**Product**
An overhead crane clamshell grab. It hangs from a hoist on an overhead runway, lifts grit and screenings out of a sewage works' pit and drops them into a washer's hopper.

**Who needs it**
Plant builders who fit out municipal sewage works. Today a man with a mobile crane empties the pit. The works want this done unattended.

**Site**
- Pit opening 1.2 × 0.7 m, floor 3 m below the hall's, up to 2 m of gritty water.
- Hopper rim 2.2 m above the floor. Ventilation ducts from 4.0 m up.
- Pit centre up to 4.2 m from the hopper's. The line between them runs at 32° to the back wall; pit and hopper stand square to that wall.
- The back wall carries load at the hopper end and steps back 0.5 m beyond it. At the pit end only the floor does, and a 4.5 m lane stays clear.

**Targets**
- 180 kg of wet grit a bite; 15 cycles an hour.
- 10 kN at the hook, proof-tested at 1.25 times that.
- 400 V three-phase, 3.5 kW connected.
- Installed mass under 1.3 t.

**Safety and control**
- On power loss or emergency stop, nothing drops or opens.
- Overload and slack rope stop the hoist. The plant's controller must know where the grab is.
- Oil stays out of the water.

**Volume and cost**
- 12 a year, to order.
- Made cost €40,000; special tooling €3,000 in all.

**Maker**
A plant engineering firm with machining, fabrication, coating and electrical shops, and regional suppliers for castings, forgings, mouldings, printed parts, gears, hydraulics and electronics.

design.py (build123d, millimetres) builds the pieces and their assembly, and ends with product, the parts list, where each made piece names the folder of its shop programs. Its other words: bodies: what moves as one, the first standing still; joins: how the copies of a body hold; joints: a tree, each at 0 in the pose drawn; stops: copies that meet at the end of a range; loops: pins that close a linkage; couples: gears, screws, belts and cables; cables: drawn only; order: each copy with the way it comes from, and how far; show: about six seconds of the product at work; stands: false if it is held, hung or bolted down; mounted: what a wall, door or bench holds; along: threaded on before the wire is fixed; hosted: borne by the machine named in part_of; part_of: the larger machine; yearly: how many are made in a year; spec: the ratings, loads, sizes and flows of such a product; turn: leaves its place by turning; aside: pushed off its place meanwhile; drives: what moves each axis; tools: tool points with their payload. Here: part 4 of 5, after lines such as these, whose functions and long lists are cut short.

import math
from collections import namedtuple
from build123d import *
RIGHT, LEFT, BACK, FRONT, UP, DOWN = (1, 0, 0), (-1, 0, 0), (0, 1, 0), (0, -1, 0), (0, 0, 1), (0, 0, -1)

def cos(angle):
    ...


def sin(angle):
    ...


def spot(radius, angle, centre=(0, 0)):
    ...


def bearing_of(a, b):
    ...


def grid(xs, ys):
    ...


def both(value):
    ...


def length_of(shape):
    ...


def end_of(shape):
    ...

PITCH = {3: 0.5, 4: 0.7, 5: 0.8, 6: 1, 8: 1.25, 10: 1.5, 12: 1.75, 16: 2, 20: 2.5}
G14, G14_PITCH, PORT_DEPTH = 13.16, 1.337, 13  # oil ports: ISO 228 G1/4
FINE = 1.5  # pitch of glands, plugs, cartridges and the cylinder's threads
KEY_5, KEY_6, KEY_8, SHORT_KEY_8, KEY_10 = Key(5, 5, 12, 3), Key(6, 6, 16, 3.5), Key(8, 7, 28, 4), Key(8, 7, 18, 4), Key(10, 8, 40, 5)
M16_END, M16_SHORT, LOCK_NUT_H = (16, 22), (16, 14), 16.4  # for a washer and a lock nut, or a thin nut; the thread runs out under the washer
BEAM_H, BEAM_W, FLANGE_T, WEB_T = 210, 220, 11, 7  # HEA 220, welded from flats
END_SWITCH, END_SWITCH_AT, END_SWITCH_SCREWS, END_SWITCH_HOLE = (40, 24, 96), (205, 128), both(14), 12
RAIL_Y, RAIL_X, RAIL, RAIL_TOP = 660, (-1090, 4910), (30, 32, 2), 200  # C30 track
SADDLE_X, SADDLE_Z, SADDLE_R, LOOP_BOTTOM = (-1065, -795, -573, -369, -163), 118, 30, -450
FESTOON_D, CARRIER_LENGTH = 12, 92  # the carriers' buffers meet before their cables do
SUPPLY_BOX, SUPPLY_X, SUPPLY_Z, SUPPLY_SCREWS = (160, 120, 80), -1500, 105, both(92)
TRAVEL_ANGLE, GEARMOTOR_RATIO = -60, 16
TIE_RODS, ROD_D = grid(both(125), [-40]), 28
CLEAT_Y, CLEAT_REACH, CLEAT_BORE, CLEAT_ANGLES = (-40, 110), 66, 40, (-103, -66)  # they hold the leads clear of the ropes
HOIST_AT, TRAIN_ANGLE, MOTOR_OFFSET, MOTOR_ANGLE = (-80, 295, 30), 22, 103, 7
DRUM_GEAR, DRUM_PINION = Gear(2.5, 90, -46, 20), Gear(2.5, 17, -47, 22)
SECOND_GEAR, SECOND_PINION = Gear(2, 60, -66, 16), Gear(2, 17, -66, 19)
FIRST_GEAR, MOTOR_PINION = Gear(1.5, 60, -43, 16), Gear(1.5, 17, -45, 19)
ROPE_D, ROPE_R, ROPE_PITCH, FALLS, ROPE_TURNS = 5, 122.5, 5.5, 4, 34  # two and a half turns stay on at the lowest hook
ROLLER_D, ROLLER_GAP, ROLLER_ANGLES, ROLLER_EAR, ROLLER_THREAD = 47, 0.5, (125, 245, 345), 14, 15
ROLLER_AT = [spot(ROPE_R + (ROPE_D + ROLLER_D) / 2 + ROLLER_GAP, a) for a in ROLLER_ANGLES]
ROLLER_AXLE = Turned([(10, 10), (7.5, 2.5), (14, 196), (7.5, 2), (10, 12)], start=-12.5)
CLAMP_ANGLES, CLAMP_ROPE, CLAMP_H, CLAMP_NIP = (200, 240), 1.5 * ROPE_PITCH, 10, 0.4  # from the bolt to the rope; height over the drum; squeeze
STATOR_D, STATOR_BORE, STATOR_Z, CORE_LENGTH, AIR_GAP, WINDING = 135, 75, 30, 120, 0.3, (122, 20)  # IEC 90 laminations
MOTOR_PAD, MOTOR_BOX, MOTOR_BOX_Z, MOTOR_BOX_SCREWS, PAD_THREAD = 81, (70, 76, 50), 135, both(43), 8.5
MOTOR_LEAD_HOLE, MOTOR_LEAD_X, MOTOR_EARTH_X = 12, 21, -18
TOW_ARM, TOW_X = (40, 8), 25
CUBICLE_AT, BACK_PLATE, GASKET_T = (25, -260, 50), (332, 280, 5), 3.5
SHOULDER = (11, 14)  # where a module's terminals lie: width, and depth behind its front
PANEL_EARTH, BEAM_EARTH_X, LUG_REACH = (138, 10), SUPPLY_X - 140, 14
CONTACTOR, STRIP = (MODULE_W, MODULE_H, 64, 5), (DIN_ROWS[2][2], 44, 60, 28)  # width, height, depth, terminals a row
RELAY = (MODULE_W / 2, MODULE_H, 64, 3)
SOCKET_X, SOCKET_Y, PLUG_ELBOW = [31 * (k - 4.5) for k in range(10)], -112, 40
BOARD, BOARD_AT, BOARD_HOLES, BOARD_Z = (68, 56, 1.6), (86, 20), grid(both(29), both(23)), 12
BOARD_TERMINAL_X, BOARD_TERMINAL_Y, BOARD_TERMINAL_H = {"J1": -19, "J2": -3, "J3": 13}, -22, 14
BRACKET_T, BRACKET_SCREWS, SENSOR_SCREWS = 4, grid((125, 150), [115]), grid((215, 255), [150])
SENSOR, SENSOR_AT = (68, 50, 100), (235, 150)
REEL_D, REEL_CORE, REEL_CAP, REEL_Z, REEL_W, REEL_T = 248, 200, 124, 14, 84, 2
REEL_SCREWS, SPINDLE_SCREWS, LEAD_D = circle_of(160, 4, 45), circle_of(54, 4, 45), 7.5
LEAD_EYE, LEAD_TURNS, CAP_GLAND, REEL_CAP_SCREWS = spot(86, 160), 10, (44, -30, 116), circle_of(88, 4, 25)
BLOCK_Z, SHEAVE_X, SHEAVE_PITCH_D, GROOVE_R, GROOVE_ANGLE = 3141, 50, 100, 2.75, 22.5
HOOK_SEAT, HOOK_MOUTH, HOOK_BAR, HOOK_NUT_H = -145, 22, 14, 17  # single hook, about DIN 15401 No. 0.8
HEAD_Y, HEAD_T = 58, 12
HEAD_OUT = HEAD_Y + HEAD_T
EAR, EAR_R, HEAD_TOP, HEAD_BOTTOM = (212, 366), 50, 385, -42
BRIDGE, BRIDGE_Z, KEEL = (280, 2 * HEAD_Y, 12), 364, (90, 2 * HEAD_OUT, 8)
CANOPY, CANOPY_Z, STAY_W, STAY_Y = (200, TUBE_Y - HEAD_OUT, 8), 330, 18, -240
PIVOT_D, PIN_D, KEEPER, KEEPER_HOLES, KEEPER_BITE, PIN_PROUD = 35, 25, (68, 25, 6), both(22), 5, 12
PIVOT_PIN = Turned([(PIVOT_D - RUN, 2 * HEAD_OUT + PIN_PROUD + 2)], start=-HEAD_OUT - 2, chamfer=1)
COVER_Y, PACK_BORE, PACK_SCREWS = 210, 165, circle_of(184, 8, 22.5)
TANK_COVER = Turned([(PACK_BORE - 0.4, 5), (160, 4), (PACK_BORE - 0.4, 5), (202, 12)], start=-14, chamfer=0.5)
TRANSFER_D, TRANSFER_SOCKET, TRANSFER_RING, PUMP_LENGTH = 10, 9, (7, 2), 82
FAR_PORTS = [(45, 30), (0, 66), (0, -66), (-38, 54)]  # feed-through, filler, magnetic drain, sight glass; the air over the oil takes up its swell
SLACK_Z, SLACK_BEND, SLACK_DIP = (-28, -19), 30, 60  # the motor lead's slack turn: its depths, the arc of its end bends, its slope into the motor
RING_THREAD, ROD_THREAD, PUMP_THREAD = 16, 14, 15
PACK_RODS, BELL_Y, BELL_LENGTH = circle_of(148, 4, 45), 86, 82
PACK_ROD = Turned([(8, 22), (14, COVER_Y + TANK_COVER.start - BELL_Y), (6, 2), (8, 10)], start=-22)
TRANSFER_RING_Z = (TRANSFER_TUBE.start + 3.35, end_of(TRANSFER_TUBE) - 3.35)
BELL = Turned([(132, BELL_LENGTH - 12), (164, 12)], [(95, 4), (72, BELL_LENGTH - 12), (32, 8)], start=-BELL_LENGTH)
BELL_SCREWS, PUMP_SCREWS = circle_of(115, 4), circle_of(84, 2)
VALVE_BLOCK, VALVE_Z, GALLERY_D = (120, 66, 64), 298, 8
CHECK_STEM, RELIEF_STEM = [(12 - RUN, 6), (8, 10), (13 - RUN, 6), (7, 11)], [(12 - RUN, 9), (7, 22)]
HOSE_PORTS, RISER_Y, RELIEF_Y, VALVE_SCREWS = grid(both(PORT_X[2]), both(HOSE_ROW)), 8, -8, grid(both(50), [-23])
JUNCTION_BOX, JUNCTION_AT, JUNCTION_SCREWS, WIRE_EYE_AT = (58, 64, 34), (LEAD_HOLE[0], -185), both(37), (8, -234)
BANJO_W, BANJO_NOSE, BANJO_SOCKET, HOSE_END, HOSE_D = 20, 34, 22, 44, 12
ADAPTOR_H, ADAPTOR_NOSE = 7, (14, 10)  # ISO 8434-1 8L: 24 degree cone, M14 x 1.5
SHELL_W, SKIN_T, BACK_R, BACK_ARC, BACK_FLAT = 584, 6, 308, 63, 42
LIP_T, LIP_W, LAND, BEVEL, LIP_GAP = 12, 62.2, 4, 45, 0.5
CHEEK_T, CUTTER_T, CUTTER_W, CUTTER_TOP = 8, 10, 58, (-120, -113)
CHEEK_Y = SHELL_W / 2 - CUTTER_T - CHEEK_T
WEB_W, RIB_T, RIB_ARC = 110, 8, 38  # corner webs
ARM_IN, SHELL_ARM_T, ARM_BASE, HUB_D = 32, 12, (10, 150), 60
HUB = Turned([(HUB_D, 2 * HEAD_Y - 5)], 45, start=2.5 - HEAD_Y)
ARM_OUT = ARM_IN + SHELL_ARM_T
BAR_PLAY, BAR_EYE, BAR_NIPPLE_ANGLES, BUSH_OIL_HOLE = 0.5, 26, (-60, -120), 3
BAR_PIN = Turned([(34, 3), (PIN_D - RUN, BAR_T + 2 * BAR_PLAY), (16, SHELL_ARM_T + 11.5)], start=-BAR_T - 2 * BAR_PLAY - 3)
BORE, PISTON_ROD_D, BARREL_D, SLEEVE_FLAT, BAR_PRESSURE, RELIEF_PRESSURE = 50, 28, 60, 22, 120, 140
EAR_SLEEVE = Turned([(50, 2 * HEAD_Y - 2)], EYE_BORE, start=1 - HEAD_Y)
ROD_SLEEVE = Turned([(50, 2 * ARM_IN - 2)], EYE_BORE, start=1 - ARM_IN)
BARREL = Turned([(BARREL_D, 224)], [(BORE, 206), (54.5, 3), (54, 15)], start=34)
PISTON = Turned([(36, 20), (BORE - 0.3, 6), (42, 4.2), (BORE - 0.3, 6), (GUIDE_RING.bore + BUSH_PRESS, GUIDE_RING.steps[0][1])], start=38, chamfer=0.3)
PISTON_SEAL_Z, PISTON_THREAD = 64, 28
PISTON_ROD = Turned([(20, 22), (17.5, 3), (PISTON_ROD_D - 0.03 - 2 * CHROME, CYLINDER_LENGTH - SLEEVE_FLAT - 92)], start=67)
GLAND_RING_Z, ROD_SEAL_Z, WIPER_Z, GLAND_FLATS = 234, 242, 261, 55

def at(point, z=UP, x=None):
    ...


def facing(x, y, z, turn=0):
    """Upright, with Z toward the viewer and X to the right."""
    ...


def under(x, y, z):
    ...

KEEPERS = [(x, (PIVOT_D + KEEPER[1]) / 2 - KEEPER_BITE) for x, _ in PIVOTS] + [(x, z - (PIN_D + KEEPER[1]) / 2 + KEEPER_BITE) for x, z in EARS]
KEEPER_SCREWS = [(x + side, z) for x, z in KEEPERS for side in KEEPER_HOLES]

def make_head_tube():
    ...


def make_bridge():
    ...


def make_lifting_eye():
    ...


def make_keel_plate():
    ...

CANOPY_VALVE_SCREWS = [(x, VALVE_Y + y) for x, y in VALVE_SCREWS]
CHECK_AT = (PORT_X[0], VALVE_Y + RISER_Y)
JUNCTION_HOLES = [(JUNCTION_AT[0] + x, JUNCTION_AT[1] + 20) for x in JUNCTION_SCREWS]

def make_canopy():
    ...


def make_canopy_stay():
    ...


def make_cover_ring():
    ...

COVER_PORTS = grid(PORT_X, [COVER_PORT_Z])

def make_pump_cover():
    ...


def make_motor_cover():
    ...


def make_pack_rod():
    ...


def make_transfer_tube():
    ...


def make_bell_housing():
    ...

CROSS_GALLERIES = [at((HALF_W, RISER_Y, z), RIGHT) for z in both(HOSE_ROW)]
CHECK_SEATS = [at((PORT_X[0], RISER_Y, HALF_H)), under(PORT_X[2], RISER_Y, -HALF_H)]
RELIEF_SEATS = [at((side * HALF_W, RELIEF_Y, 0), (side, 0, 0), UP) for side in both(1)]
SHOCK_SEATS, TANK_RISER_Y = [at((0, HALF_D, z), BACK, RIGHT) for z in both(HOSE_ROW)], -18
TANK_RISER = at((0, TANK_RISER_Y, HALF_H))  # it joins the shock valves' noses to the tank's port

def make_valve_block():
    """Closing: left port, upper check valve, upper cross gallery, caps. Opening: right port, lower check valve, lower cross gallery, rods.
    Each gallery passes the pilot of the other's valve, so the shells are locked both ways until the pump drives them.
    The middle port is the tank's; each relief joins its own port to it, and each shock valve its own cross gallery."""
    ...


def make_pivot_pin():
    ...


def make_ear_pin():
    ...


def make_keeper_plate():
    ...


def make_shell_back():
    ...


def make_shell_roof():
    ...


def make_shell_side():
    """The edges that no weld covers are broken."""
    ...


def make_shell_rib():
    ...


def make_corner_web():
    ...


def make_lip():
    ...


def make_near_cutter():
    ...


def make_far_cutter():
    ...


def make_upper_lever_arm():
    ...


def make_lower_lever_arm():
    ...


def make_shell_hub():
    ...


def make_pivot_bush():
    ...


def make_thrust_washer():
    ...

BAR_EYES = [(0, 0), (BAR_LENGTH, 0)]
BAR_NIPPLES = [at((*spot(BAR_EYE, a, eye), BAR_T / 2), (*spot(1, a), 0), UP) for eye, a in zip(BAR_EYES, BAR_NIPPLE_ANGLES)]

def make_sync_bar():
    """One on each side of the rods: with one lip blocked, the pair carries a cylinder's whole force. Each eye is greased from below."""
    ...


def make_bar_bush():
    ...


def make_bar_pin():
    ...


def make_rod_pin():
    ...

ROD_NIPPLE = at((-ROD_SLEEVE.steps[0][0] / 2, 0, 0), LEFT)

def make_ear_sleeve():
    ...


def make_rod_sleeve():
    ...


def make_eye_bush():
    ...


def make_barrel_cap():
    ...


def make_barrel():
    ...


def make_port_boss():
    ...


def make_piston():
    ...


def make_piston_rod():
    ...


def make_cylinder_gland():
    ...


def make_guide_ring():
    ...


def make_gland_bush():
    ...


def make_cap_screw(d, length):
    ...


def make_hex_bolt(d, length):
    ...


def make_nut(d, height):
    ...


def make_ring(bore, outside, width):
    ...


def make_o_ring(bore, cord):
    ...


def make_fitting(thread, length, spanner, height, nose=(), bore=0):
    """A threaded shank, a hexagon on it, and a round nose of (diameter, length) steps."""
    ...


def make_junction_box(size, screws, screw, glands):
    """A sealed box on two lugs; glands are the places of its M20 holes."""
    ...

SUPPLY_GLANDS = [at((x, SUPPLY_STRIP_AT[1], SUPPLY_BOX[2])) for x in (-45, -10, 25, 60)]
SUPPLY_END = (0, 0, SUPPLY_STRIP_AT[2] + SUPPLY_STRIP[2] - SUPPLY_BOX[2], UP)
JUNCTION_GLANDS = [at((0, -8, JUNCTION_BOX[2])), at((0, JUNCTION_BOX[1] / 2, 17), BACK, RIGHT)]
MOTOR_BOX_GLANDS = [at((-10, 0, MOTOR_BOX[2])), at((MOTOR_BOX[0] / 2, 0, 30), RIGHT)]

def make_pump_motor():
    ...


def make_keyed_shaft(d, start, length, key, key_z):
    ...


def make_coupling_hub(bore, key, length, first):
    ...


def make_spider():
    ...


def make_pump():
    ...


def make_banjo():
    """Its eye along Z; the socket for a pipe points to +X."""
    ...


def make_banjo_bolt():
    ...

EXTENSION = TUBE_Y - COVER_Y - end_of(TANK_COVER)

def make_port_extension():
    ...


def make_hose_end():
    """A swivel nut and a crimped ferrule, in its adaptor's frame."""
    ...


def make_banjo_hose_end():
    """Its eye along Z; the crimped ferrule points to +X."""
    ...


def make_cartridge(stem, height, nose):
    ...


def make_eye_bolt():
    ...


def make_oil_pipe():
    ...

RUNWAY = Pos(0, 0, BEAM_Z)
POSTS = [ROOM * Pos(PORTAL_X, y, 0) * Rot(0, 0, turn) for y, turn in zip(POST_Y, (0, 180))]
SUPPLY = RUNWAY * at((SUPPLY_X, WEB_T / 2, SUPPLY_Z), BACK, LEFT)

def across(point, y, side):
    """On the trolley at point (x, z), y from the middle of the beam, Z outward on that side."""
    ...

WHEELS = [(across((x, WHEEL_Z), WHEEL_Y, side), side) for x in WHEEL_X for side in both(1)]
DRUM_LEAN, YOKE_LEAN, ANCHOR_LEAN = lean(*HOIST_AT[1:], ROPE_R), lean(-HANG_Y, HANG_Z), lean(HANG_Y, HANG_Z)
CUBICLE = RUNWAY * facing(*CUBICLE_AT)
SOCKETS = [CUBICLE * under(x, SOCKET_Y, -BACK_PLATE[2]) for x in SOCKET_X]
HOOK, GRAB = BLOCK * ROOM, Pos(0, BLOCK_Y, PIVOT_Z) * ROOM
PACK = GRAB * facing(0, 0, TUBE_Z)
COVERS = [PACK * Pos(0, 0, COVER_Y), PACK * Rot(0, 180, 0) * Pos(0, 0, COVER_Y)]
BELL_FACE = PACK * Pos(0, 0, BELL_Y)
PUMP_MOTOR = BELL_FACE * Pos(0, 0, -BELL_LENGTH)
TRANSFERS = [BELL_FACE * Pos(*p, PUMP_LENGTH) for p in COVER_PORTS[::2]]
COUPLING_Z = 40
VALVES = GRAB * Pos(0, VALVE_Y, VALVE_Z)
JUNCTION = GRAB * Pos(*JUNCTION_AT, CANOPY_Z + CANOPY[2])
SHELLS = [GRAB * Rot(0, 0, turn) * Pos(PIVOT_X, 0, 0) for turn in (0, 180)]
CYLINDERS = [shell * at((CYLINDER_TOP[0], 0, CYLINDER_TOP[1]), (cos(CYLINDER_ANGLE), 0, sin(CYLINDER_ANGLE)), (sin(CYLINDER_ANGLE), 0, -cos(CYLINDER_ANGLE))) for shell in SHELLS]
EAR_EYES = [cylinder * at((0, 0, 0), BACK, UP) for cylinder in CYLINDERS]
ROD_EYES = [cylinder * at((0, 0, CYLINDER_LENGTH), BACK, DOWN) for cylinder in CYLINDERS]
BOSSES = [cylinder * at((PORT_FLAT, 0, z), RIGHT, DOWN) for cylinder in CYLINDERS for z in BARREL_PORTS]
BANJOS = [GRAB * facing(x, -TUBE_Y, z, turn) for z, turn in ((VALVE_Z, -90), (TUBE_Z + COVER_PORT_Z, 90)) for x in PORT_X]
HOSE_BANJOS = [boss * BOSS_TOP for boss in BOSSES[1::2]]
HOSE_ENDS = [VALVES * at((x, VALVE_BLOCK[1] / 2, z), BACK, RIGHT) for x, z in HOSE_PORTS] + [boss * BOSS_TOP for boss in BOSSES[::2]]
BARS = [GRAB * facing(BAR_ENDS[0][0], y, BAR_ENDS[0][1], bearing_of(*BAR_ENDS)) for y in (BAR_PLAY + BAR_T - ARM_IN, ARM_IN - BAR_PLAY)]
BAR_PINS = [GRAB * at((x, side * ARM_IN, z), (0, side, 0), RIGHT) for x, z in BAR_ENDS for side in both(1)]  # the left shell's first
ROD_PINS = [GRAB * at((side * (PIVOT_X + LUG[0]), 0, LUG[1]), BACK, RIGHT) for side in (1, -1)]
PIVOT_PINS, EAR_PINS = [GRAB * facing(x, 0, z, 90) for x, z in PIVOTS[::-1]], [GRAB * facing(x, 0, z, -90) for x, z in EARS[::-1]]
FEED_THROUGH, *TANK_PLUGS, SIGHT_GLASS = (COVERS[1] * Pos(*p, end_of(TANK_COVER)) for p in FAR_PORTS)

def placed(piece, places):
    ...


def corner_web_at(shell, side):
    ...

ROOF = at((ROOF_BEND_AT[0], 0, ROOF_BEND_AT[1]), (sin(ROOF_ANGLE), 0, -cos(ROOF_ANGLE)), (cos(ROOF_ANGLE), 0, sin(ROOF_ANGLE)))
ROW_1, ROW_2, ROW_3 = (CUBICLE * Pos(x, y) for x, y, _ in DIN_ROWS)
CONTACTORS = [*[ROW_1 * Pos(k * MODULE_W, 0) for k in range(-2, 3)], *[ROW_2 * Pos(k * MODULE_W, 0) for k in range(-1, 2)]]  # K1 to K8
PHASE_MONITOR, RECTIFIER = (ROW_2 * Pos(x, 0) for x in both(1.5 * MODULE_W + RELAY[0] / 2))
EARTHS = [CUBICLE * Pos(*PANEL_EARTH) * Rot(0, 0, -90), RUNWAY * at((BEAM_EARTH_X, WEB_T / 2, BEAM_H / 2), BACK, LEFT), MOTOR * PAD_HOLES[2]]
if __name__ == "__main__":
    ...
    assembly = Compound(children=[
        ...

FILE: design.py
        PACK * make_head_tube(),  # Head tube-1
        GRAB * Pos(0, 0, BRIDGE_Z) * make_bridge(),  # Bridge-1
        GRAB * Pos(0, 0, BRIDGE_Z) * make_lifting_eye(),  # Lifting eye-1
        GRAB * Pos(0, 0, HEAD_BOTTOM - KEEL[2]) * make_keel_plate(),  # Keel plate-1
        GRAB * Pos(0, 0, CANOPY_Z) * make_canopy(),  # Canopy-1
        *placed(make_canopy_stay(), [GRAB * facing(0, STAY_Y, 0), GRAB * at((0, STAY_Y - CANOPY[2], 0), BACK, LEFT)]),  # Canopy stay
        *placed(make_cover_ring(), COVERS),  # Cover ring
        COVERS[0] * make_pump_cover(),  # Pump cover-1
        COVERS[1] * make_motor_cover(),  # Motor cover-1
        *placed(make_o_ring(160, 3), [cover * Pos(0, 0, TANK_COVER.start / 2) for cover in COVERS]),  # Cover O-ring
        *placed(make_cap_screw(8, 25), [cover * Pos(*p, end_of(TANK_COVER)) for cover in COVERS for p in PACK_SCREWS]),  # Tank screw
        *placed(make_fitting(20, 14, 24, 8), TANK_PLUGS),  # Tank plug
        SIGHT_GLASS * make_fitting(20, 10, 24, 7, [(18, 1)]),  # Sight glass-1
        FEED_THROUGH * make_fitting(20, 14, 24, 8, [(20, 17)]),  # Feed-through-1
        *placed(make_pack_rod(), [BELL_FACE * Pos(*p) for p in PACK_RODS]),  # Pack rod
        *placed(make_nut(8, 6.8), [BELL_FACE * under(*p, -BELL.steps[1][1]) * Rot(0, 0, 90 - bearing_of((0, 0), p)) for p in PACK_RODS]),  # Pack nut
        BELL_FACE * make_bell_housing(),  # Bell housing-1
        *placed(make_cap_screw(8, 100), [BELL_FACE * Pos(*p) for p in BELL_SCREWS]),  # Bell screw
        PUMP_MOTOR * make_pump_motor(),  # Pump motor-1
        PUMP_MOTOR * make_keyed_shaft(24, -36.8, 86.8, KEY_8, 22),  # Pump motor shaft-1
        PUMP_MOTOR * Pos(0, 0, COUPLING_Z) * make_coupling_hub(24, KEY_8, 34, 0),  # Motor hub-1
        PUMP_MOTOR * Pos(0, 0, COUPLING_Z) * make_spider(),  # Spider-1
        PUMP_MOTOR * under(0, 0, COUPLING_Z + 13) * make_coupling_hub(12, KEY_5, 19, 60),  # Pump hub-1
        BELL_FACE * make_pump(),  # Pump-1
        BELL_FACE * make_keyed_shaft(12, -28, 47.8, KEY_5, -19),  # Pump shaft-1
        *placed(make_cap_screw(6, 25), [BELL_FACE * Pos(*p, 12) for p in PUMP_SCREWS]),  # Pump screw
        *placed(make_transfer_tube(), TRANSFERS),  # Transfer tube
        *placed(make_o_ring(*TRANSFER_RING), [tube * Pos(0, 0, z) for tube in TRANSFERS for z in TRANSFER_RING_Z]),  # Tube O-ring
        VALVES * make_valve_block(),  # Valve block-1
        *placed(make_hex_bolt(8, 20), [GRAB * Pos(*p, CANOPY_Z + CANOPY[2]) for p in CANOPY_VALVE_SCREWS]),  # Valve bolt
        *placed(make_cartridge(RELIEF_STEM, 12, [(15, 14), (18, 6)]), [VALVES * seat for seat in RELIEF_SEATS]),  # Relief valve
        *placed(make_cartridge(RELIEF_STEM, 12, [(15, 14), (18, 6)]), [VALVES * seat for seat in SHOCK_SEATS]),  # Shock valve
        GRAB * Pos(*CHECK_AT, CANOPY_Z) * make_cartridge(CHECK_STEM, 24, [(13, 6)]),  # Check valve-1
        VALVES * CHECK_SEATS[1] * make_cartridge(CHECK_STEM, 7, []),  # Rod check valve-1
        *placed(make_ring(0, 12, 7.5), [VALVES * place * Pos(0, 0, -8) for place in (*CROSS_GALLERIES, TANK_RISER)]),  # Gallery plug
        *placed(make_port_extension(), [COVERS[0] * Pos(*p, end_of(TANK_COVER)) for p in COVER_PORTS]),  # Port extension
        *placed(make_banjo(), BANJOS),  # Banjo
        *placed(make_banjo_hose_end(), HOSE_BANJOS),  # Banjo hose end
        *placed(make_banjo_bolt(), [banjo * Pos(0, 0, BANJO_W) for banjo in BANJOS + HOSE_BANJOS]),  # Banjo bolt
        *placed(make_oil_pipe(), [banjo * at((BANJO_SOCKET, 0, BANJO_W / 2), RIGHT) for banjo in BANJOS[:3]]),  # Oil pipe
        *placed(make_fitting(G14, 11, 19, ADAPTOR_H, [ADAPTOR_NOSE], 6), HOSE_ENDS),  # Hose adaptor
        *placed(make_hose_end(), HOSE_ENDS),  # Hose end
        JUNCTION * make_junction_box(JUNCTION_BOX, grid(JUNCTION_SCREWS, [20]), 5, JUNCTION_GLANDS),  # Terminal box-1
        *placed(make_cap_screw(5, 10), [GRAB * Pos(*p, CANOPY_Z + CANOPY[2] + 3) for p in JUNCTION_HOLES]),  # Terminal box screw
        GRAB * Pos(*WIRE_EYE_AT, CANOPY_Z + CANOPY[2]) * make_eye_bolt(),  # Wire eye-1
        *placed(make_pivot_pin(), PIVOT_PINS),  # Pivot pin
        *placed(make_ear_pin(), EAR_PINS),  # Ear pin
        *placed(make_keeper_plate(), [GRAB * facing(x, -HEAD_OUT, z) for x, z in KEEPERS]),  # Keeper plate
        *placed(make_hex_bolt(8, 16), [GRAB * facing(x, -HEAD_OUT - KEEPER[2], z) for x, z in KEEPER_SCREWS]),  # Keeper bolt
        *placed(make_fitting(8, 6, 9, 4, [(4.5, 3), (6.5, 4)]), [pin * Pos(0, 0, end_of(PIVOT_PIN)) for pin in PIVOT_PINS + EAR_PINS] + [eye * ROD_NIPPLE for eye in ROD_EYES]),  # Grease nipple
        # shells: the first of each is the right one
        *placed(make_shell_back(), [shell * at((BACK_R + SKIN_T, 0, 0), LEFT, UP) for shell in SHELLS]),  # Shell back
        *placed(make_shell_roof(), [shell * ROOF for shell in SHELLS]),  # Shell roof
        *placed(make_shell_side(), [shell * facing(0, y, 0) for shell in SHELLS for y in (-CHEEK_Y, CHEEK_Y + CHEEK_T)]),  # Shell side
        *placed(make_shell_rib(), [shell * facing(0, y + RIB_T / 2, 0) for shell in SHELLS for y in both((ARM_IN + ARM_OUT) / 2)]),  # Shell rib
        *placed(make_corner_web(), [corner_web_at(shell, side) for shell in SHELLS for side in both(1)]),  # Corner web
        *placed(make_lip(), [shell * at((BACK_R, 0, -BACK_FLAT - LIP_W), RIGHT, BACK) for shell in SHELLS]),  # Lip
        *placed(make_near_cutter(), [shell * facing(0, CUTTER_T - SHELL_W / 2, 0) for shell in SHELLS]),  # Near cutter
        *placed(make_far_cutter(), [shell * facing(0, SHELL_W / 2, 0) for shell in SHELLS]),  # Far cutter
        *placed(make_upper_lever_arm(), [SHELLS[0] * facing(0, y, 0) for y in (-ARM_IN, ARM_OUT)]),  # Upper lever arm
        *placed(make_lower_lever_arm(), [SHELLS[1] * facing(0, y, 0) for y in (-ARM_IN, ARM_OUT)]),  # Lower lever arm
        *placed(make_shell_hub(), [shell * facing(0, 0, 0) for shell in SHELLS]),  # Shell hub
        *placed(make_pivot_bush(), [shell * at((0, side * end_of(HUB), 0), (0, -side, 0)) for shell in SHELLS for side in both(1)]),  # Pivot bush
        *placed(make_thrust_washer(), [shell * at((0, side * end_of(HUB), 0), (0, side, 0)) for shell in SHELLS for side in both(1)]),  # Thrust washer
        *placed(make_sync_bar(), BARS),  # Sync bar
        *placed(make_bar_bush(), [bar * Pos(*eye) * Rot(0, 0, a) for bar in BARS for eye, a in zip(BAR_EYES, BAR_NIPPLE_ANGLES)]),  # Bar bush
        *placed(make_fitting(6, 5.5, 7, 3, [(4.5, 3), (6.5, 4)]), [bar * place for bar in BARS for place in BAR_NIPPLES]),  # Bar nipple
        *placed(make_bar_pin(), BAR_PINS),  # Bar pin
        *placed(make_rod_pin(), ROD_PINS),  # Rod pin
        # cylinders
        *placed(make_ear_sleeve(), EAR_EYES),  # Ear sleeve
        *placed(make_rod_sleeve(), ROD_EYES),  # Rod sleeve
        *placed(make_eye_bush(), [eye * Rot(turn, 0, 0) * Pos(0, 0, shape.start) for eyes, shape in ((EAR_EYES, EAR_SLEEVE), (ROD_EYES, ROD_SLEEVE)) for eye in eyes for turn in (0, 180)]),  # Eye bush
        *placed(make_barrel_cap(), CYLINDERS),  # Barrel cap
        *placed(make_barrel(), CYLINDERS),  # Barrel
        *placed(make_port_boss(), BOSSES),  # Port boss
        *placed(make_cylinder_gland(), CYLINDERS),  # Cylinder gland
        *placed(make_gland_bush(), CYLINDERS),  # Gland bush
        *placed(make_o_ring(45, 3), [cylinder * Pos(0, 0, GLAND_RING_Z) for cylinder in CYLINDERS]),  # Gland O-ring
        *placed(make_ring(PISTON_ROD_D - 1.3, 36, 6), [cylinder * Pos(0, 0, ROD_SEAL_Z) for cylinder in CYLINDERS]),  # Rod seal
        *placed(make_ring(PISTON_ROD_D - 0.4, 36, 5), [cylinder * Pos(0, 0, WIPER_Z) for cylinder in CYLINDERS]),  # Wiper
        *placed(make_piston(), CYLINDERS),  # Piston
        *placed(make_ring(42, BORE + 1, 4), [cylinder * Pos(0, 0, PISTON_SEAL_Z) for cylinder in CYLINDERS]),  # Piston seal
        *placed(make_guide_ring(), CYLINDERS),  # Guide ring
        *placed(make_piston_rod(), CYLINDERS),  # Piston rod
    ])


# ================================================================ the product
def copies(name, *numbers):
    return [f"{name}-{k}" for k in numbers or [1]]


def first(name, count, start=1):
    return copies(name, *range(start, start + count))


def one(*names):
    return [f"{name}-1" for name in names]


def bearing(size, k):
    return [f"Inner ring {size}-{k}", f"Outer ring {size}-{k}"]


def made(material, finish, *names, **words):
    return {name: {"folder": name.lower().replace(" ", "_"), "material": material, "finish": finish, **words} for name in names}


def bought(name, finish, material, grams, threads=(), **words):
    return {"bought": name, "finish": finish, "material": material, "grams": grams, **({"threads": list(threads)} if threads else {}), **words}


def male(d, length, pitch=None, top=0):
    return {"male": True, "d": d, "pitch": pitch or PITCH[d], "from": [0, 0, top], "to": [0, 0, top - length]}


def female(d, start, end, pitch=None, place=(0, 0)):
    return {"male": False, "d": d, "pitch": pitch or PITCH[d], "from": [*place, start], "to": [*place, end]}


def point(frame, *local):
    return [round(v, 3) for v in (frame * Pos(*local or (0, 0, 0))).position]


def way(frame, *local):
    return [round(v, 6) for v in ((frame * Pos(*local or UP)).position - frame.position).normalized()]


def gland_thread(d, frame):
    return {"male": False, "d": d, "pitch": FINE, "from": point(frame), "to": point(frame, 0, 0, -8)}


def hinge(name, on, frame, **words):
    return {"name": name, "type": "hinge", "on": on, "moves": name, "at": point(frame), "axis": way(frame), **words}


def put(names, direction=UP, travel=300, frame=Pos(0, 0, 0)):
    return {"put": [names] if isinstance(names, str) else names, "from": way(frame, *direction), "travel": travel}


def down_on(names, frame, travel=150):
    """From the frame's +Z side."""
    return put(names, UP, travel, frame)


def up_on(names, frame, travel=150):
    """From the frame's -Z side."""
    return put(names, DOWN, travel, frame)


def each(names, frames, direction=UP, travel=100):
    return [put(name, direction, travel, frame) for name, frame in zip(names, frames)]


def group(name, start, *steps):
    return {"group": name, "steps": [{"put": [start] if isinstance(start, str) else start}, *steps]}


def joined(kind, name, *others):
    return [[name, other, kind] for other in others]


def run(body, frame, *points):
    """Cable points (x, y, z) or (x, y, z, direction) in a frame."""
    return [[body, point(frame, *p[:3]), way(frame, *p[3]) if len(p) > 3 else None] for p in points]


def cable(d, finish, *runs):
    """Where no direction is given, the cable heads from the point before to the point after."""
    through = [p for part in runs for p in part]
    for k, p in enumerate(through):
        before, here, after = (Vector(through[min(max(k + step, 0), len(through) - 1)][1]) for step in (-1, 0, 1))
        heading = sum(((b - a).normalized() for a, b in ((before, here), (here, after)) if a != b), Vector())
        p[2] = p[2] or [round(v, 4) for v in heading.normalized()]
    return {"d": d, "finish": finish, "through": through}

def coil(body, frame, radius, first_angle, last_angle, first_z, last_z):
    count = round(abs(last_angle - first_angle) / 45)
    turn = math.copysign(90, last_angle - first_angle)
    angles = [first_angle + (last_angle - first_angle) * k / count for k in range(count + 1)]
    return run(body, frame, *[(*spot(radius, a), first_z + (last_z - first_z) * k / count, (*spot(1, a + turn), 0)) for k, a in enumerate(angles)])


def from_cubicle(k, *points):
    """From plug k, on under the trolley."""
    return run("trolley", SOCKETS[k], (0, PLUG_ELBOW, PLUG_ELBOW, BACK)) + run("trolley", RUNWAY, *points)


def cleated(side, dx, dz):
    """Through the eyes of the left (0) or right (1) cleats, so far off their middle."""
    x, z = spot(CLEAT_REACH, CLEAT_ANGLES[side], TIE_RODS[side])
    return [(x + dx, y, z + dz, BACK) for y in CLEAT_Y]


def terminal(frame, module, side, k):
    """Terminal k from the left, in a module's upper (1) or lower (-1) row."""
    width, height, depth, count = module
    return frame * Pos((k - (count - 1) / 2) * width / count, side * (height - SHOULDER[0]) / 2, depth - SHOULDER[1] - 3)


def contactor(number, side, k):
    return terminal(CONTACTORS[number - 1], CONTACTOR, side, k)


def strip(k, side=1):
    return terminal(ROW_3, STRIP, side, k)


def rectifier(side, k):
    return terminal(RECTIFIER, RELAY, side, k)


def board(name):
    return CUBICLE * Pos(*BOARD_AT, BOARD_Z + BOARD[2]) * Pos(BOARD_TERMINAL_X[name], BOARD_TERMINAL_Y, BOARD_TERMINAL_H)


def wire(finish, start, end, height):
    """A bunch of cores in the cubicle, arched from terminal to terminal at this height over the back plate."""
    a, b = ((CUBICLE.inverse() * place).position for place in (start, end))
    along = (Vector(b.X, b.Y) - Vector(a.X, a.Y)).normalized()
    rise, fall = a + along * WIRE_BEND, b - along * WIRE_BEND
    return cable(WIRE_D, finish, run("trolley", CUBICLE, (*a, UP), (a.X, a.Y, height - WIRE_BEND, UP), (rise.X, rise.Y, height, tuple(along)),
                                     (fall.X, fall.Y, height, tuple(along)), (b.X, b.Y, height - WIRE_BEND, DOWN), (*b, DOWN)))


WIRE_D, WIRE_BEND = 3, 10
POWER_WIRES = [
    (strip(1), contactor(1, 1, 0), 88), (strip(21), contactor(4, 1, 1), 88), (strip(3), contactor(6, 1, 1), 80),
    *[(contactor(n, 1, 3), contactor(n + 1, 1, 1), 72) for n in (1, 4, 6)],
    *[(contactor(n, -1, 3), contactor(n + 1, -1, 1), 72) for n in (1, 2, 4, 6, 7)],
    (contactor(3, -1, 4), strip(17), 80), (contactor(5, -1, 4), strip(26), 72), (contactor(8, -1, 4), strip(15), 72),
    (strip(2), terminal(PHASE_MONITOR, RELAY, -1, 0), 80),
    (contactor(2, -1, 2), rectifier(1, 0), 96), (contactor(2, 1, 4), rectifier(1, 1), 104), (contactor(2, -1, 4), rectifier(1, 2), 88), (rectifier(-1, 2), strip(23), 72),
    *[(socket * Pos(0, 0, -8), strip(3 * k, -1), 60) for k, socket in enumerate(SOCKETS)],
]
CONTROL_WIRES = [
    (strip(0), contactor(6, -1, 0), 72), (contactor(6, 1, 0), contactor(1, -1, 0), 72),
    *[(contactor(n, 1, 2), contactor(n + 1, 1, 2), 80 + 5 * (n % 2)) for n in (1, 2, 3, 4, 6, 7)],
    (terminal(PHASE_MONITOR, RELAY, 1, 0), contactor(1, -1, 1), 80),
    *[(strip(k), board(name), 72) for k, name in zip((20, 24, 25), BOARD_TERMINAL_X)],
]
EARTH_ENDS, EARTH = [earth * Pos(LUG_REACH, 0, 10) for earth in EARTHS], "#7fb51e plastic"
MOTOR_CORES = [  # in the hoist motor's terminal box: cable to earth screw; cable, winding and brake to the terminals
    (EARTH, [(-10, 0, 30, DOWN), (MOTOR_EARTH_X + LUG_REACH, 0, 10, DOWN)]),
    ("black plastic", [(-10, 0, 30), (-14, 21, 15)]),
    ("black plastic", [(MOTOR_LEAD_X, 0, WINDING[0] / 2 - MOTOR_PAD, UP), (MOTOR_LEAD_X, 0, 12, UP), (12, 10, 26), (2, 21, 15, DOWN)]),
    ("black plastic", [(23, 0, 30), (16, 21, 15)]),
]


def backward(points):
    return [[body, p, heading and [-v for v in heading]] for body, p, heading in points[::-1]]


CARRIERS = [f"carrier {k}" for k in range(1, len(SADDLE_X))]


def festoon(k):
    """One of the two cables from the supply box over the saddles to the cubicle."""
    y, bend, gland = RAIL_Y + both(13)[k], SADDLE_R + FESTOON_D / 2, SUPPLY * SUPPLY_GLANDS[1 - k]
    saddles = [*zip(["runway", *CARRIERS, "tow carrier"], [*SADDLE_X, TOW_X])]
    points = run("runway", gland, SUPPLY_END, (0, 0, 40, UP)) + run("runway", RUNWAY, (SADDLE_X[0] - 150, y, SADDLE_Z + bend, RIGHT))
    for (body, x), (ahead, next_x) in zip(saddles, saddles[1:]):
        middle, belly = (x + next_x) / 2, 0.42 * (next_x - x)
        points += run(body, RUNWAY, (x, y, SADDLE_Z + bend, RIGHT), (x + bend, y, SADDLE_Z, DOWN), (middle - belly, y, LOOP_BOTTOM + 1.6 * belly, DOWN), (middle, y, LOOP_BOTTOM, RIGHT))
        points += run(ahead, RUNWAY, (middle + belly, y, LOOP_BOTTOM + 1.6 * belly, UP), (next_x - bend, y, SADDLE_Z, UP))
    aside, lane = both(7)[k], CUBICLE_AT[0] + SOCKET_X[6 + k]
    points += run("trolley", RUNWAY, (TOW_X, y, SADDLE_Z + bend, RIGHT), (TOW_X + bend, y, SADDLE_Z, DOWN), (90, y - 10, -100), (135 + aside, y - 80, -195), (190 + aside, 400, -150))
    return cable(FESTOON_D, "black rubber", points, backward(from_cubicle(6 + k, (lane + 8, -160, -160, BACK), *cleated(1, aside, -11))))


def hose(port, end, *via):
    start = run("head", HOSE_ENDS[port], (0, 0, HOSE_END, UP))
    x, z = HOSE_PORTS[port]
    return cable(HOSE_D, ORANGE, start, run("head", GRAB, (x, -HEAD_Y, VALVE_Z + z, BACK), *via), end)


def cap_port(k):
    return run(BARRELS[k], HOSE_ENDS[4 + k], (0, 0, HOSE_END, DOWN))


def rod_port(k):
    return run(BARRELS[k], HOSE_BANJOS[k], (HOSE_END, 0, BANJO_W / 2, LEFT))


def pump_motor_lead():
    """It lies in one slack turn behind the motor, so that the cover can be wired and unwired outside the tube."""
    radius, angle = math.hypot(*FAR_PORTS[0]), bearing_of((0, 0), FAR_PORTS[0])
    turn = coil("head", COVERS[1], radius, angle + SLACK_BEND, angle + 360 - SLACK_BEND, *SLACK_Z)
    into_motor = (*spot(cos(SLACK_DIP), angle + 90), -sin(SLACK_DIP))
    return cable(LEAD_D, "black rubber", run("head", FEED_THROUGH, (0, 0, -14, DOWN)), turn, run("head", FEED_THROUGH, (0, 0, -48, into_motor)))


ORANGE, BLUE, BLACK, ZINC = "#f58a0c paint", "#1784bb paint", "#23262a paint", "zinc steel"
S235, S355, C45, ALLOY, WEAR, ALUMINIUM, BRONZE = "mild steel S235", "structural steel S355", "steel C45", "alloy steel 42CrMo4", "wear steel 450 HB", "aluminium 6061-T6", "phosphor bronze"
FREE_CUTTING, ACETAL, GREEN = "free-cutting steel 11SMnPb30", "acetal (POM)", "#1f7a58 paint"
SIDES = ("right", "left")
JAWS, BARRELS, RODS = ([f"{side} {part}" for side in SIDES] for part in ("shell", "barrel", "rod"))
WHEEL_BODIES = ["front idler", "rear idler", "front driver", "rear driver"]
WHEEL_COPIES = copies("Idler wheel", 1, 2) + copies("Driven wheel", 1, 2)
SHELL_ARMS, BAR_BODIES = [first("Upper lever arm", 2), first("Lower lever arm", 2)], ["near bar", "far bar"]
HOIST_RATIO = math.prod(a.teeth / b.teeth for a, b in ((DRUM_GEAR, DRUM_PINION), (SECOND_GEAR, SECOND_PINION), (FIRST_GEAR, MOTOR_PINION)))
LIFT_PER_DEGREE = math.radians(ROPE_R) / FALLS
CYLINDER_FORCE = round(BAR_PRESSURE / 10 * math.pi * BORE**2 / 4)
ROPE_START, ROPE_OFF = CLAMP_ANGLES[0] - 15, 360 * ROPE_TURNS + 180 - DRUM_LEAN - TRAIN_ANGLE
ROLLER_BODIES = [f"rope roller {n}" for n in (1, 2, 3)]
SHEAVE_R, LEAD_R = SHEAVE_PITCH_D / 2, (REEL_CORE + LEAD_D) / 2
LEAD_OFF_Z = REEL_Z + LEAD_D / 2 + 1
GEARMOTOR_NAME = f"geared motor 400 V 0.2 kW, 2 and 8 poles, {GEARMOTOR_RATIO}:1, hollow shaft 17, with brake and its rectifier, encoder and thermal switch"
HOIST_MOTOR_NAME = "frameless induction motor 400 V 1.8 kW S3 40%, 2 and 8 poles, 135 x 120, with thermal switch"
BRAKE_NAME = "spring-applied disc brake 12 N m, 180 V DC 25 W"
HOOK_NAME = "forged shank hook 1.25 t, quenched alloy steel, M20, with sprung safety latch"
LIMIT_NAME = "geared limit switch 24 V, 4 cams, hollow shaft 10"
REEL_NAME = "spring reel hub for 6.5 m, with 4 slip rings 500 V 10 A"
SUPPLY_NAME = "terminal box IP66, 400 V 25 A, 24 terminals"
THRUST_NAME = "thrust ball bearing 51104"
PUMP_MOTOR_NAME = "oil-immersed motor IEC 90 B14, 400 V 1.5 kW, 4 poles, with thermal protector"
PUMP_NAME = "reversible gear pump 3.5 cm3, with inverse shuttle valve and strainer"  # the shuttle lets the rods' volume in from the tank, and out to it


def shell_copies(k):
    pairs = [name for piece in ("Shell side", "Shell rib", "Corner web", "Pivot bush", "Thrust washer") for name in first(piece, 2, 2 * k + 1)]
    single = [f"{piece}-{k + 1}" for piece in ("Shell back", "Shell roof", "Lip", "Near cutter", "Far cutter", "Shell hub", "Rod pin")]
    return pairs + single + SHELL_ARMS[k] + first("Bar pin", 2, 3 - 2 * k) + copies("Washer", 10 + k, 14 - 2 * k, 15 - 2 * k) + copies("Thin nut", 1 + k, 5 - 2 * k, 6 - 2 * k)


def shell_welds(k):
    back, roof, lip, near, far, hub = (f"{piece}-{k + 1}" for piece in ("Shell back", "Shell roof", "Lip", "Near cutter", "Far cutter", "Shell hub"))
    sides, ribs, webs, bushes = (first(piece, 2, 2 * k + 1) for piece in ("Shell side", "Shell rib", "Corner web", "Pivot bush"))
    return [
        *joined("weld", back, roof, lip, *sides, *ribs), *joined("weld", roof, *sides, *ribs, *SHELL_ARMS[k]), *joined("weld", lip, *sides, near, far),
        *joined("weld", sides[0], near, webs[0]), *joined("weld", sides[1], far, webs[1]), *joined("weld", hub, *SHELL_ARMS[k]), *joined("press", hub, *bushes),
    ]


def cylinder_joins(k):
    n = k + 1
    return [
        *joined("weld", f"Barrel-{n}", f"Barrel cap-{n}", *first("Port boss", 2, 2 * k + 1)), *joined("weld", f"Ear sleeve-{n}", f"Barrel cap-{n}"), *joined("weld", f"Rod sleeve-{n}", f"Piston rod-{n}"),
        *joined("press", f"Ear sleeve-{n}", *first("Eye bush", 2, 2 * k + 1)), *joined("press", f"Rod sleeve-{n}", *first("Eye bush", 2, 2 * k + 5)), *joined("press", f"Cylinder gland-{n}", f"Wiper-{n}", f"Gland bush-{n}"),
        *joined("press", f"Piston-{n}", f"Guide ring-{n}"),
    ]


def post_steps(k):
    n, post = k + 1, POSTS[k]
    return [
        group(f"post {n}", f"Post-{n}", up_on(f"Foot plate-{n}", post), down_on(f"Cap plate-{n}", post), put(f"Knee gusset-{n}", FRONT, 400, post)),
        put(f"@post {n}"), *[put(anchor, UP, 150) for anchor in first("Floor anchor", 4, 4 * k + 1)],
    ]


def wheel_steps(k):
    wheel, n = WHEELS[k][0], k + 1
    return [
        group(f"wheel {n}", WHEEL_COPIES[k], up_on(bearing(6204, 2 * n - 1), wheel), down_on(f"Wheel spacer-{n}", wheel), down_on(bearing(6204, 2 * n), wheel),
              up_on(f"Gauge shim-{3 * k + 1}", wheel), up_on(f"Wheel axle-{n}", wheel), *[down_on(shim, wheel) for shim in first("Gauge shim", 2, 3 * k + 2)]),
        up_on(f"@wheel {n}", wheel),
    ]


def nut_steps(frame, *numbers):
    return [down_on(copies("Washer", *numbers), frame), down_on(copies("Trolley nut", *numbers), frame)]


def sheave_steps(n, frame, *more):
    return [group(f"sheave {n}", f"Sheave-{n}", down_on(bearing(6204, 8 + n), frame), *more)]


def cylinder_steps(k):
    n, cylinder = k + 1, CYLINDERS[k]
    return [
        group(f"barrel {n}", f"Barrel-{n}", put(first("Port boss", 2, 2 * k + 1), RIGHT, 80, cylinder), up_on(f"Barrel cap-{n}", cylinder), up_on(f"Ear sleeve-{n}", cylinder),
              up_on(f"Eye bush-{2 * k + 1}", EAR_EYES[k]), down_on(f"Eye bush-{2 * k + 2}", EAR_EYES[k])),
        group(f"gland {n}", f"Cylinder gland-{n}", up_on(f"Gland O-ring-{n}", cylinder), up_on(f"Rod seal-{n}", cylinder), up_on(f"Gland bush-{n}", cylinder), down_on(f"Wiper-{n}", cylinder)),
        group(f"piston {n}", f"Piston-{n}", up_on(f"Piston seal-{n}", cylinder), down_on(f"Guide ring-{n}", cylinder)),
        group(f"rod {n}", f"Piston rod-{n}", down_on(f"Rod sleeve-{n}", cylinder), up_on(f"Eye bush-{2 * k + 5}", ROD_EYES[k]), down_on(f"Eye bush-{2 * k + 6}", ROD_EYES[k]),
              down_on(f"Grease nipple-{k + 5}", cylinder),
              up_on(f"@gland {n}", cylinder, 300), up_on(f"@piston {n}", cylinder)),
        group(f"cylinder {n}", f"@barrel {n}", down_on(f"@rod {n}", cylinder, 350),
              put(f"Hose adaptor-{5 + k}", RIGHT, 80, cylinder), put(f"Banjo hose end-{n}", RIGHT, 80, cylinder), put(f"Banjo bolt-{7 + k}", RIGHT, 80, cylinder)),
    ]


def jaw_steps(k, *more):
    n, shell = k + 1, SHELLS[k]
    sides, ribs, webs, bushes, washers = (first(piece, 2, 2 * k + 1) for piece in ("Shell side", "Shell rib", "Corner web", "Pivot bush", "Thrust washer"))
    return [
        group(f"shell {n}", f"Shell back-{n}", put(ribs, (-1, 0, -1), 400, shell), put(sides[0], FRONT, 100, shell), put(sides[1], BACK, 100, shell), put(f"Shell roof-{n}", (-1, 0, 0.5), 400, shell),
              put(f"Lip-{n}", RIGHT, 100, shell), put(f"Near cutter-{n}", FRONT, 100, shell), put(f"Far cutter-{n}", BACK, 100, shell), put(webs, (-1, 0, -0.5), 400, shell),
              put(SHELL_ARMS[k], LEFT, 300, shell), put(f"Shell hub-{n}", FRONT, 500, shell), put(bushes[0], FRONT, 300, shell), put(bushes[1], BACK, 300, shell)),
        *cylinder_steps(k),
        group(f"jaw {n}", f"@shell {n}", up_on(f"@cylinder {n}", CYLINDERS[k], 400), put(f"Rod pin-{n}", FRONT, 400, GRAB), put(f"Washer-{10 + k}", BACK, 300, GRAB), put(f"Thin nut-{n}", BACK, 300, GRAB),
              put(washers[0], FRONT, 300, shell), put(washers[1], BACK, 300, shell), *more),
    ]


def bar_pin_steps(out, *numbers):
    """Each pin comes in between the bars, from out, and is then pushed home along its axis."""
    slide = length_of(BAR_PIN) - BAR_PIN.steps[0][1]
    return [step for n in numbers for step in (
        {"put": [f"Bar pin-{n}"], "path": [[slide * v for v in way(BAR_PINS[n - 1], *DOWN)], [250 * v for v in way(GRAB, *out)]]},
        down_on(f"Washer-{11 + n}", BAR_PINS[n - 1], 100), down_on(f"Thin nut-{2 + n}", BAR_PINS[n - 1], 100))]


def hose_steps():
    """Each cylinder comes with its rod hose on. The swivel nuts go on last: at the cylinders through the far head plate's window, at the valve block from its sides."""
    moves = {5: (135, BACK), 6: (135, BACK), 1: (12, LEFT), 2: (12, LEFT), 3: (12, RIGHT), 4: (12, RIGHT)}
    return [{"put": [f"Hose end-{n}"], "path": [[off * v for v in way(HOSE_ENDS[n - 1])], [(400 if n > 4 else 120) * v for v in way(GRAB, *out)], [0, 0, 300]]} for n, (off, out) in moves.items()]


REAR, FORE = across((0, 0), 0, 1), across((0, 0), 0, -1)

product = {
    "name": "Monorail clamshell grab",
    "yearly": 12,
    "stands": False,
    "mounted": [*first("Foot plate", 2), *first("Floor anchor", 8)],
    "part_of": "screenings plant, in whose wall the runway is anchored",
    "pieces": {
        **made(S355, BLUE, "Beam flange", "Beam web", "Lower tail", "Upper tail", "Tail web", "Knee plate", "Stub flange", "Stub web"),
        **made(S235, BLUE, "Wall plate", "Wall gusset", "Post", "Foot plate", "Cap plate", "Knee gusset", "Cross beam", "End cap", "Hanger plate", "Stop block"),
        **made(S355, ZINC, "End stop"),
        **made(S235, ZINC, "Rail arm", "Tow arm", "Sensor bracket", "Drop lug"),
        **made(S235, BLACK, "Back plate", "Reel arm", "Counterweight"),
        **made(S355, BLACK, "Front plate", "Rear plate", "Drum tube", "Drum disc", "Drum shaft", "End shield", "Hanger lug", "Sheave yoke", "Yoke cheek"),
        **made(C45, "blackened steel", "Idler wheel", "Driven wheel", "Travel pinion", "Travel shaft", "End washer"),
        **made(ALLOY, "blackened steel", "Wheel axle", "Tie rod", "Sheave axle", "Swing pin", "Crosshead", "Sheave"),
        **made(ALLOY, ZINC, "Rod pin", "Bar pin"),
        **made(ALLOY, "steel", "Drum wheel", "Output shaft", "Second wheel", "Lay shaft", "First wheel", "Rotor shaft", "Motor pinion"),
        **made(C45, "steel", "Pivot pin", "Ear pin"),
        **made(FREE_CUTTING, "blackened steel", "Wheel spacer", "Axle collar", "Cubicle spacer"),
        **made(FREE_CUTTING, ZINC, "Tow pin"),
        **made(FREE_CUTTING, ZINC, "Roller axle", threads=[male(10, 10, top=ROLLER_AXLE.start + 10)]),
        **made(ACETAL, "black plastic", "Rope roller"),
        **made(FREE_CUTTING, "blackened steel", "Pack rod", threads=[male(8, 10, top=end_of(PACK_ROD))]),
        **made(BRONZE, "bronze", "Travel bush", "Pivot bush", "Thrust washer", "Bar bush", "Eye bush", "Gland bush", "Guide ring"),
        **made(ALUMINIUM, GREEN, "Gear case", threads=[female(10, 0, -ROLLER_THREAD, place=p) for p in ROLLER_AT]),
        **made(ALUMINIUM, GREEN, "Gear lid"),
        **made(ALUMINIUM, BLACK, "Drum support", "Motor housing"),
        **made(ALUMINIUM, "aluminium", "Cover post", "Bell housing"),
        **made(ALUMINIUM, "#eab030 paint", "Sheave cover"),
        **made("PA12", "black plastic", "Brake cowl"),
        **made("PA12", "#4aa9dc paint", "Cubicle cover"),
        **made("foam", "black rubber", "Cover gasket"),
        **made("FR4", "green plastic", "Sensor board"),
        **made("galvanised steel DX51D", ZINC, "Reel flange"),
        **made(S355, ORANGE, "Head plate", "Head tube", "Bridge", "Lifting eye", "Keel plate", "Canopy", "Canopy stay", "Cover ring", "Motor cover", "Valve block", "Shell roof", "Shell rib", "Corner web",
               "Upper lever arm", "Lower lever arm", "Shell hub", "Sync bar", "Keeper plate", "Ear sleeve", "Rod sleeve", "Barrel cap", "Port boss", "Oil pipe"),
        **made(S355, ORANGE, "Pump cover", threads=[female(8, TANK_COVER.start, TANK_COVER.start + ROD_THREAD, place=(x, y)) for x, y in PACK_RODS]),
        **made(WEAR, ORANGE, "Shell back", "Shell side", "Lip", "Near cutter", "Far cutter"),
        **made(S355, ORANGE, "Barrel", threads=[female(54, end_of(BARREL), end_of(BARREL) - 15, FINE)]),
        **made(FREE_CUTTING, ZINC, "Cylinder gland", threads=[male(54, 12, FINE, end_of(BARREL) - 3)]),
        **made(FREE_CUTTING, "steel", "Transfer tube"),
        **made(FREE_CUTTING, "steel", "Piston", threads=[female(20, end_of(PISTON), end_of(PISTON) - PISTON_THREAD, FINE)]),
        **made(S355, "chrome", "Piston rod", threads=[male(20, 22, FINE, PISTON_ROD.start + 22)]),
        **{name: {"bought": size} for size, names in {
            "ISO4017 M16x100": ["Floor anchor"], "ISO4017 M12x40": ["Frame bolt", "Stop bolt"], "ISO4017 M10x25": ["End bolt"], "ISO4762 M8x10": ["Hanger bolt"], "ISO7089 M6": ["Cover washer"],
            "ISO4017 M8x20": ["Rope clamp bolt", "Tow bolt"], "ISO4017 M8x16": ["Reel arm bolt"], "ISO4762 M10x30": ["Foot screw"], "ISO4762 M8x100": ["Bell screw"], "ISO4762 M8x70": ["Tow screw"],
            "ISO4762 M8x25": ["Lug screw", "Clip bolt"], "ISO4762 M8x20": ["Spacer screw"], "ISO4762 M6x30": ["Lid screw"], "ISO4762 M6x25": ["Motor screw", "Pump screw"], "ISO4762 M6x20": ["Travel motor screw"], "ISO4762 M6x16": ["Spindle screw"],
            "ISO4762 M6x10": ["Supply screw"], "ISO4762 M5x50": ["Brake screw"], "ISO4762 M5x25": ["Shield screw"], "ISO4762 M5x6": ["Earth screw"], "ISO4762 M5x16": ["Limit screw"], "ISO4762 M5x10": ["Sensor screw", "Terminal box screw", "Motor box screw"],
            "ISO4762 M3x6": ["Board screw"], "ISO7380 M6x16": ["Cover screw"], "ISO7380 M5x10": ["Reel screw"], "ISO7380 M4x25": ["Cowl screw"], "ISO7089 M4": ["Cowl washer"], "ISO4026 M6x16": ["Stator screw", "Swivel screw"], "ISO7380 M4x6": ["DIN rail screw"],
            "ISO4017 M12x130": ["Weight bolt"], "ISO7089 M12": ["Swing washer"], "ISO7089 M10": ["Roller washer"], "ISO4032 M10": ["Roller nut"], "ISO4762 M6x12": ["Flag screw"], "ISO4762 M5x20": ["End switch screw"],
            "ISO4032 M12": ["Frame nut"], "ISO4032 M8": ["Pack nut"], "ISO4035 M16": ["Thin nut"], "ISO4035 M12": ["Stop lock nut"], "ISO7089 M16": ["Washer"], "ISO2338 6x20": ["Lid dowel"],
            "BEARING 6204": ["Inner ring 6204", "Outer ring 6204"], "BEARING 6203": ["Inner ring 6203", "Outer ring 6203"], "ORING 160x3": ["Cover O-ring"], "ORING 45x3": ["Gland O-ring"], "ORING 7x2": ["Tube O-ring"],
        }.items() for name in names},
        **{name: {"bought": size, "finish": ORANGE} for name, size in (("Tank screw", "ISO4762 M8x25"), ("Valve bolt", "ISO4017 M8x20"), ("Keeper bolt", "ISO4017 M8x16"))},
        "Wall anchor": {"bought": "ISO4017 M16x100", "finish": BLUE, "hosted": True},  # wall and floor anchors go into bonded sockets
        "Trolley nut": bought("all-metal lock nut ISO 7042 M16", ZINC, "steel", 35, [female(16, 0, LOCK_NUT_H)]),
        "Lock nut": bought("all-metal lock nut ISO 7042 M12", ZINC, "steel", 17, [female(12, 0, 12)]),
        "Hook nut": bought("lock nut ISO 7040 M20, class 10", ZINC, "steel", 65, [female(20, 0, HOOK_NUT_H)]),
        "Inner ring 6006": bought("ball bearing 6006-2RS", "steel", "steel", 40),
        "Outer ring 6006": bought("ball bearing 6006-2RS", "steel", "steel", 80),
        "Inner ring 6007": bought("ball bearing 6007-2RS", "steel", "steel", 55),
        "Outer ring 6007": bought("ball bearing 6007-2RS", "steel", "steel", 105),
        "Gear wave washer": bought("wave spring washer for bearings 33x39, 3 high when free", "steel", "spring steel", 2),
        "Motor wave washer": bought("wave spring washer for bearings 39x46, 3 high when free", "steel", "spring steel", 2),
        "Gauge shim": bought("shim ring DIN 988 20x28x1.5", "steel", "steel", 4),
        "Thrust housing washer": bought(THRUST_NAME, "steel", "steel", 20),
        "Thrust shaft washer": bought(THRUST_NAME, "steel", "steel", 18),
        "Gear collar": bought("support washer DIN 988 17x24x2", "steel", "steel", 3),
        "Small key": bought("parallel key DIN 6885 A 5x5x12", "steel", "steel", 2),
        "Gear key": bought("parallel key DIN 6885 A 6x6x16", "steel", "steel", 4),
        "Output key": bought("parallel key DIN 6885 A 8x7x18", "steel", "steel", 7),
        "Drum key": bought("parallel key DIN 6885 A 10x8x40", "steel", "steel", 24),
        "Drum seal": bought("shaft seal 40x55x7 NBR", "black rubber", "rubber NBR", 11),
        "Motor seal": bought("shaft seal 30x47x6 NBR", "black rubber", "rubber NBR", 9),
        "Spindle seal": bought("shaft seal 10x22x6 NBR", "black rubber", "rubber NBR", 3),
        "Gear oil plug": bought("screw plug M12x1.5 with seal", ZINC, "steel", 18, [male(12, 10, FINE)]),
        "Buffer": bought("rubber buffer 30x20 with M8 stud", "black rubber", "rubber NR", 30, [male(8, 16)]),
        "Girder clip": bought("girder clip M8, tapped", ZINC, "steel", 90, [female(8, 0, -FLANGE_T - 12)]),
        "Festoon rail": bought("C30 festoon track, 6 m", ZINC, "steel", 10100),
        "Rail hanger": bought("C30 track clamp M8", ZINC, "steel", 170, [female(8, BEAM_H - RAIL_TOP, 0)]),
        "Festoon clamp": bought("C30 festoon end clamp with saddle", "black plastic", "PA6", 190),
        "Festoon carrier": bought("C30 festoon cable carrier with clamping saddle and buffers", "black plastic", "PA6", 220),
        "Tow carrier": bought("C30 festoon towing carrier with clamping saddle and buffers", "black plastic", "PA6", 260),
        "Cable cleat": bought("cable clip for a 28 rod, with an eye of 40", "black plastic", "PA6", 25),
        "Socket": bought("keyed panel socket M23, 630 V, IP67, with M20x1.5 shank", "chrome", "brass", 40, [male(20, 8, FINE), male(23, 13, 1, 18)]),
        "Plug": bought("keyed angle plug M23, 630 V, IP67, with ring nut and cable clamp", "black plastic", "PA6", 60, [female(23, 8, 18, 1)]),
        "End switch": bought("bistable magnetic limit switch 24 V, two steps each way, 25 mm range", "grey plastic", "PBT-GF30", 140, [female(5, 0, 12, place=(x, 0)) for x in END_SWITCH_SCREWS]),
        "Switch magnet": bought("actuating magnet 30x15 with M6 stud", "black plastic", "ferrite", 45, [male(6, 6)]),
        "Supply terminal strip": bought(SUPPLY_NAME, "grey plastic", "PA6", 200),
        "Supply box": bought(SUPPLY_NAME, "grey plastic", "PC", 450, [female(20, SUPPLY_BOX[2], SUPPLY_BOX[2] - 8, FINE, tuple(g.position)[:2]) for g in SUPPLY_GLANDS]),
        "Cable gland": bought("cable gland M20x1.5 IP68", "dark grey plastic", "PA6", 12, [male(20, 8, FINE)]),
        "Travel motor": bought(GEARMOTOR_NAME, BLACK, "steel", 6400),
        "Travel motor output": bought(GEARMOTOR_NAME, "steel", "steel", 110),
        "Load pin": bought("load pin 5 kN, 24 V, with slack and overload contacts", "stainless steel", "stainless steel", 150),
        "Rope thimble": bought("solid thimble for 5 mm rope, with swaged ferrule", ZINC, "steel", 210),
        "Rope clamp": bought("rope clamp plate for 5 mm rope", ZINC, "steel", 30),
        "Hoist stator": bought(HOIST_MOTOR_NAME, "copper", "steel", 9900),
        "Hoist rotor": bought(HOIST_MOTOR_NAME, "steel", "steel", 3100),
        "Motor fan": bought("fan wheel 140, bore 14 with keyway", "black plastic", "PA6-GF30", 60),
        "Circlip": bought("circlip DIN 471 14x1", "blackened steel", "spring steel", 1, flexible=True),
        "Motor terminal box": bought("terminal box IP66, 400 V 16 A, 12 terminals, with base gasket", BLACK, "aluminium", 300, [gland_thread(20, g) for g in MOTOR_BOX_GLANDS]),
        "Brake magnet": bought(BRAKE_NAME, ZINC, "steel", 1650),
        "Brake disc": bought(BRAKE_NAME, "dark grey plastic", "aluminium", 150),
        "Limit switch": bought(LIMIT_NAME, "black plastic", "PA6", 180),
        "Limit switch hub": bought(LIMIT_NAME, "steel", "steel", 25),
        "Long DIN rail": bought("DIN rail EN 60715 35x7.5, 230 long", ZINC, "steel", 80),
        "Short DIN rail": bought("DIN rail EN 60715 35x7.5, 190 long", ZINC, "steel", 66),
        "Contactor": bought("mini contactor 400 V 9 A AC-3, 4 poles and auxiliary contacts, coil 24 V 3 W", "dark grey plastic", "PA6", 230),
        "Speed contactor": bought("mini contactor 400 V 9 A, 2 make and 2 break poles, coil 24 V 3 W", "dark grey plastic", "PA6", 230),
        "Phase monitor": bought("phase failure and asymmetry relay 400 V", "dark grey plastic", "PA6", 90),
        "Brake rectifier": bought("half-wave brake rectifier 400 V AC to 180 V DC 1.5 A, with varistors and terminals for DC-side switching", "dark grey plastic", "PA6", 80),
        "Terminal strip": bought("terminal strip 500 V 24 A, 28 double-deck spring terminals with fuses and earth blocks", "grey plastic", "PA6", 420),
        "Board post": bought("hexagon spacer M3x12, male and female", "brass", "brass", 3, [male(3, BACK_PLATE[2]), female(3, BOARD_Z, BOARD_Z - 7)]),
        "Position sensor": bought("inductive position sensor 24 V, 25 mm range", "grey plastic", "PBT-GF30", 330, [female(5, 0, 12, place=(x - SENSOR_AT[0], 0)) for x, _ in SENSOR_SCREWS]),
        "Reel spindle": bought(REEL_NAME, ZINC, "steel", 650, [female(6, 0, 10, place=p) for p in SPINDLE_SCREWS]),
        "Reel hub": bought(REEL_NAME, "black plastic", "PA6", 3400, [
            gland_thread(16, at(CAP_GLAND, RIGHT)), *[female(5, z, z + depth, place=p) for p in REEL_SCREWS for z, depth in ((REEL_Z, 12), (REEL_Z + REEL_W, -12))]]),
        "Reel grommet": bought("cable bush 14 x 2, bore 8", "black rubber", "rubber NBR", 1),
        "Reel gland": bought("cable gland M16x1.5 IP68", "black plastic", "PA6", 8, [male(16, 8, FINE)]),
        "Head grommet": bought("cable bush 20 x 12, bore 8", "black rubber", "rubber NBR", 5),
        "Earth lug": bought("ring cable lug M5 with toothed face", "brass", "brass", 2),
        "Hook": bought(HOOK_NAME, "#2a3038 paint", "steel", 1100, [male(20, 30, top=22)]),
        "Hook latch": bought(HOOK_NAME, "stainless steel", "stainless steel", 18),
        "Tank plug": bought("filler or magnetic drain plug M20x1.5 with seal", ORANGE, "steel", 60, [male(20, 14, FINE)]),
        "Sight glass": bought("oil sight glass M20x1.5, 10 bar, with seal", "brass", "brass", 35, [male(20, 10, FINE)]),
        "Feed-through": bought("potted terminal feed-through M20x1.5, 4 poles, 500 V 10 A, oil-tight to 10 bar", "brass", "brass", 80, [male(20, 14, FINE)]),
        "Pump motor": bought(PUMP_MOTOR_NAME, "grey paint", "steel", 13200, [female(8, 0, -22, place=p) for p in BELL_SCREWS]),
        "Pump motor shaft": bought(PUMP_MOTOR_NAME, "steel", "steel", 310),
        "Motor hub": bought("jaw coupling hub size 24, bore 24", "aluminium", "aluminium", 190),
        "Pump hub": bought("jaw coupling hub size 24, bore 12", "aluminium", "aluminium", 130),
        "Spider": bought("jaw coupling spider size 24", "red plastic", "TPU", 20),
        "Pump": bought(PUMP_NAME, "aluminium", "aluminium", 1400),
        "Pump shaft": bought(PUMP_NAME, "steel", "steel", 43),
        "Relief valve": bought("relief cartridge M16x1.5, 140 bar at its side port, with seals", ORANGE, "steel", 90, [male(16, 10, FINE)]),
        "Shock valve": bought("relief cartridge M16x1.5, 180 bar at its side port, with seals", ORANGE, "steel", 90, [male(16, 10, FINE)]),
        "Check valve": bought("pilot-operated check cartridge M16x1.5, 3:1, pilot at the nose, with seals", ORANGE, "steel", 100, [male(16, 10, FINE)]),
        "Rod check valve": bought("pilot-operated check cartridge M16x1.5, 3:1, pilot at the nose, low head, with seals", ORANGE, "steel", 55, [male(16, 10, FINE)]),
        "Gallery plug": bought("sealing plug M12x1.5", ZINC, "steel", 6, [male(12, 7.5, FINE, 7.5)]),
        "Port extension": bought("port extension G1/4", ORANGE, "steel", 60, [male(G14, 11, G14_PITCH), female(G14, EXTENSION, EXTENSION - PORT_DEPTH, G14_PITCH)]),
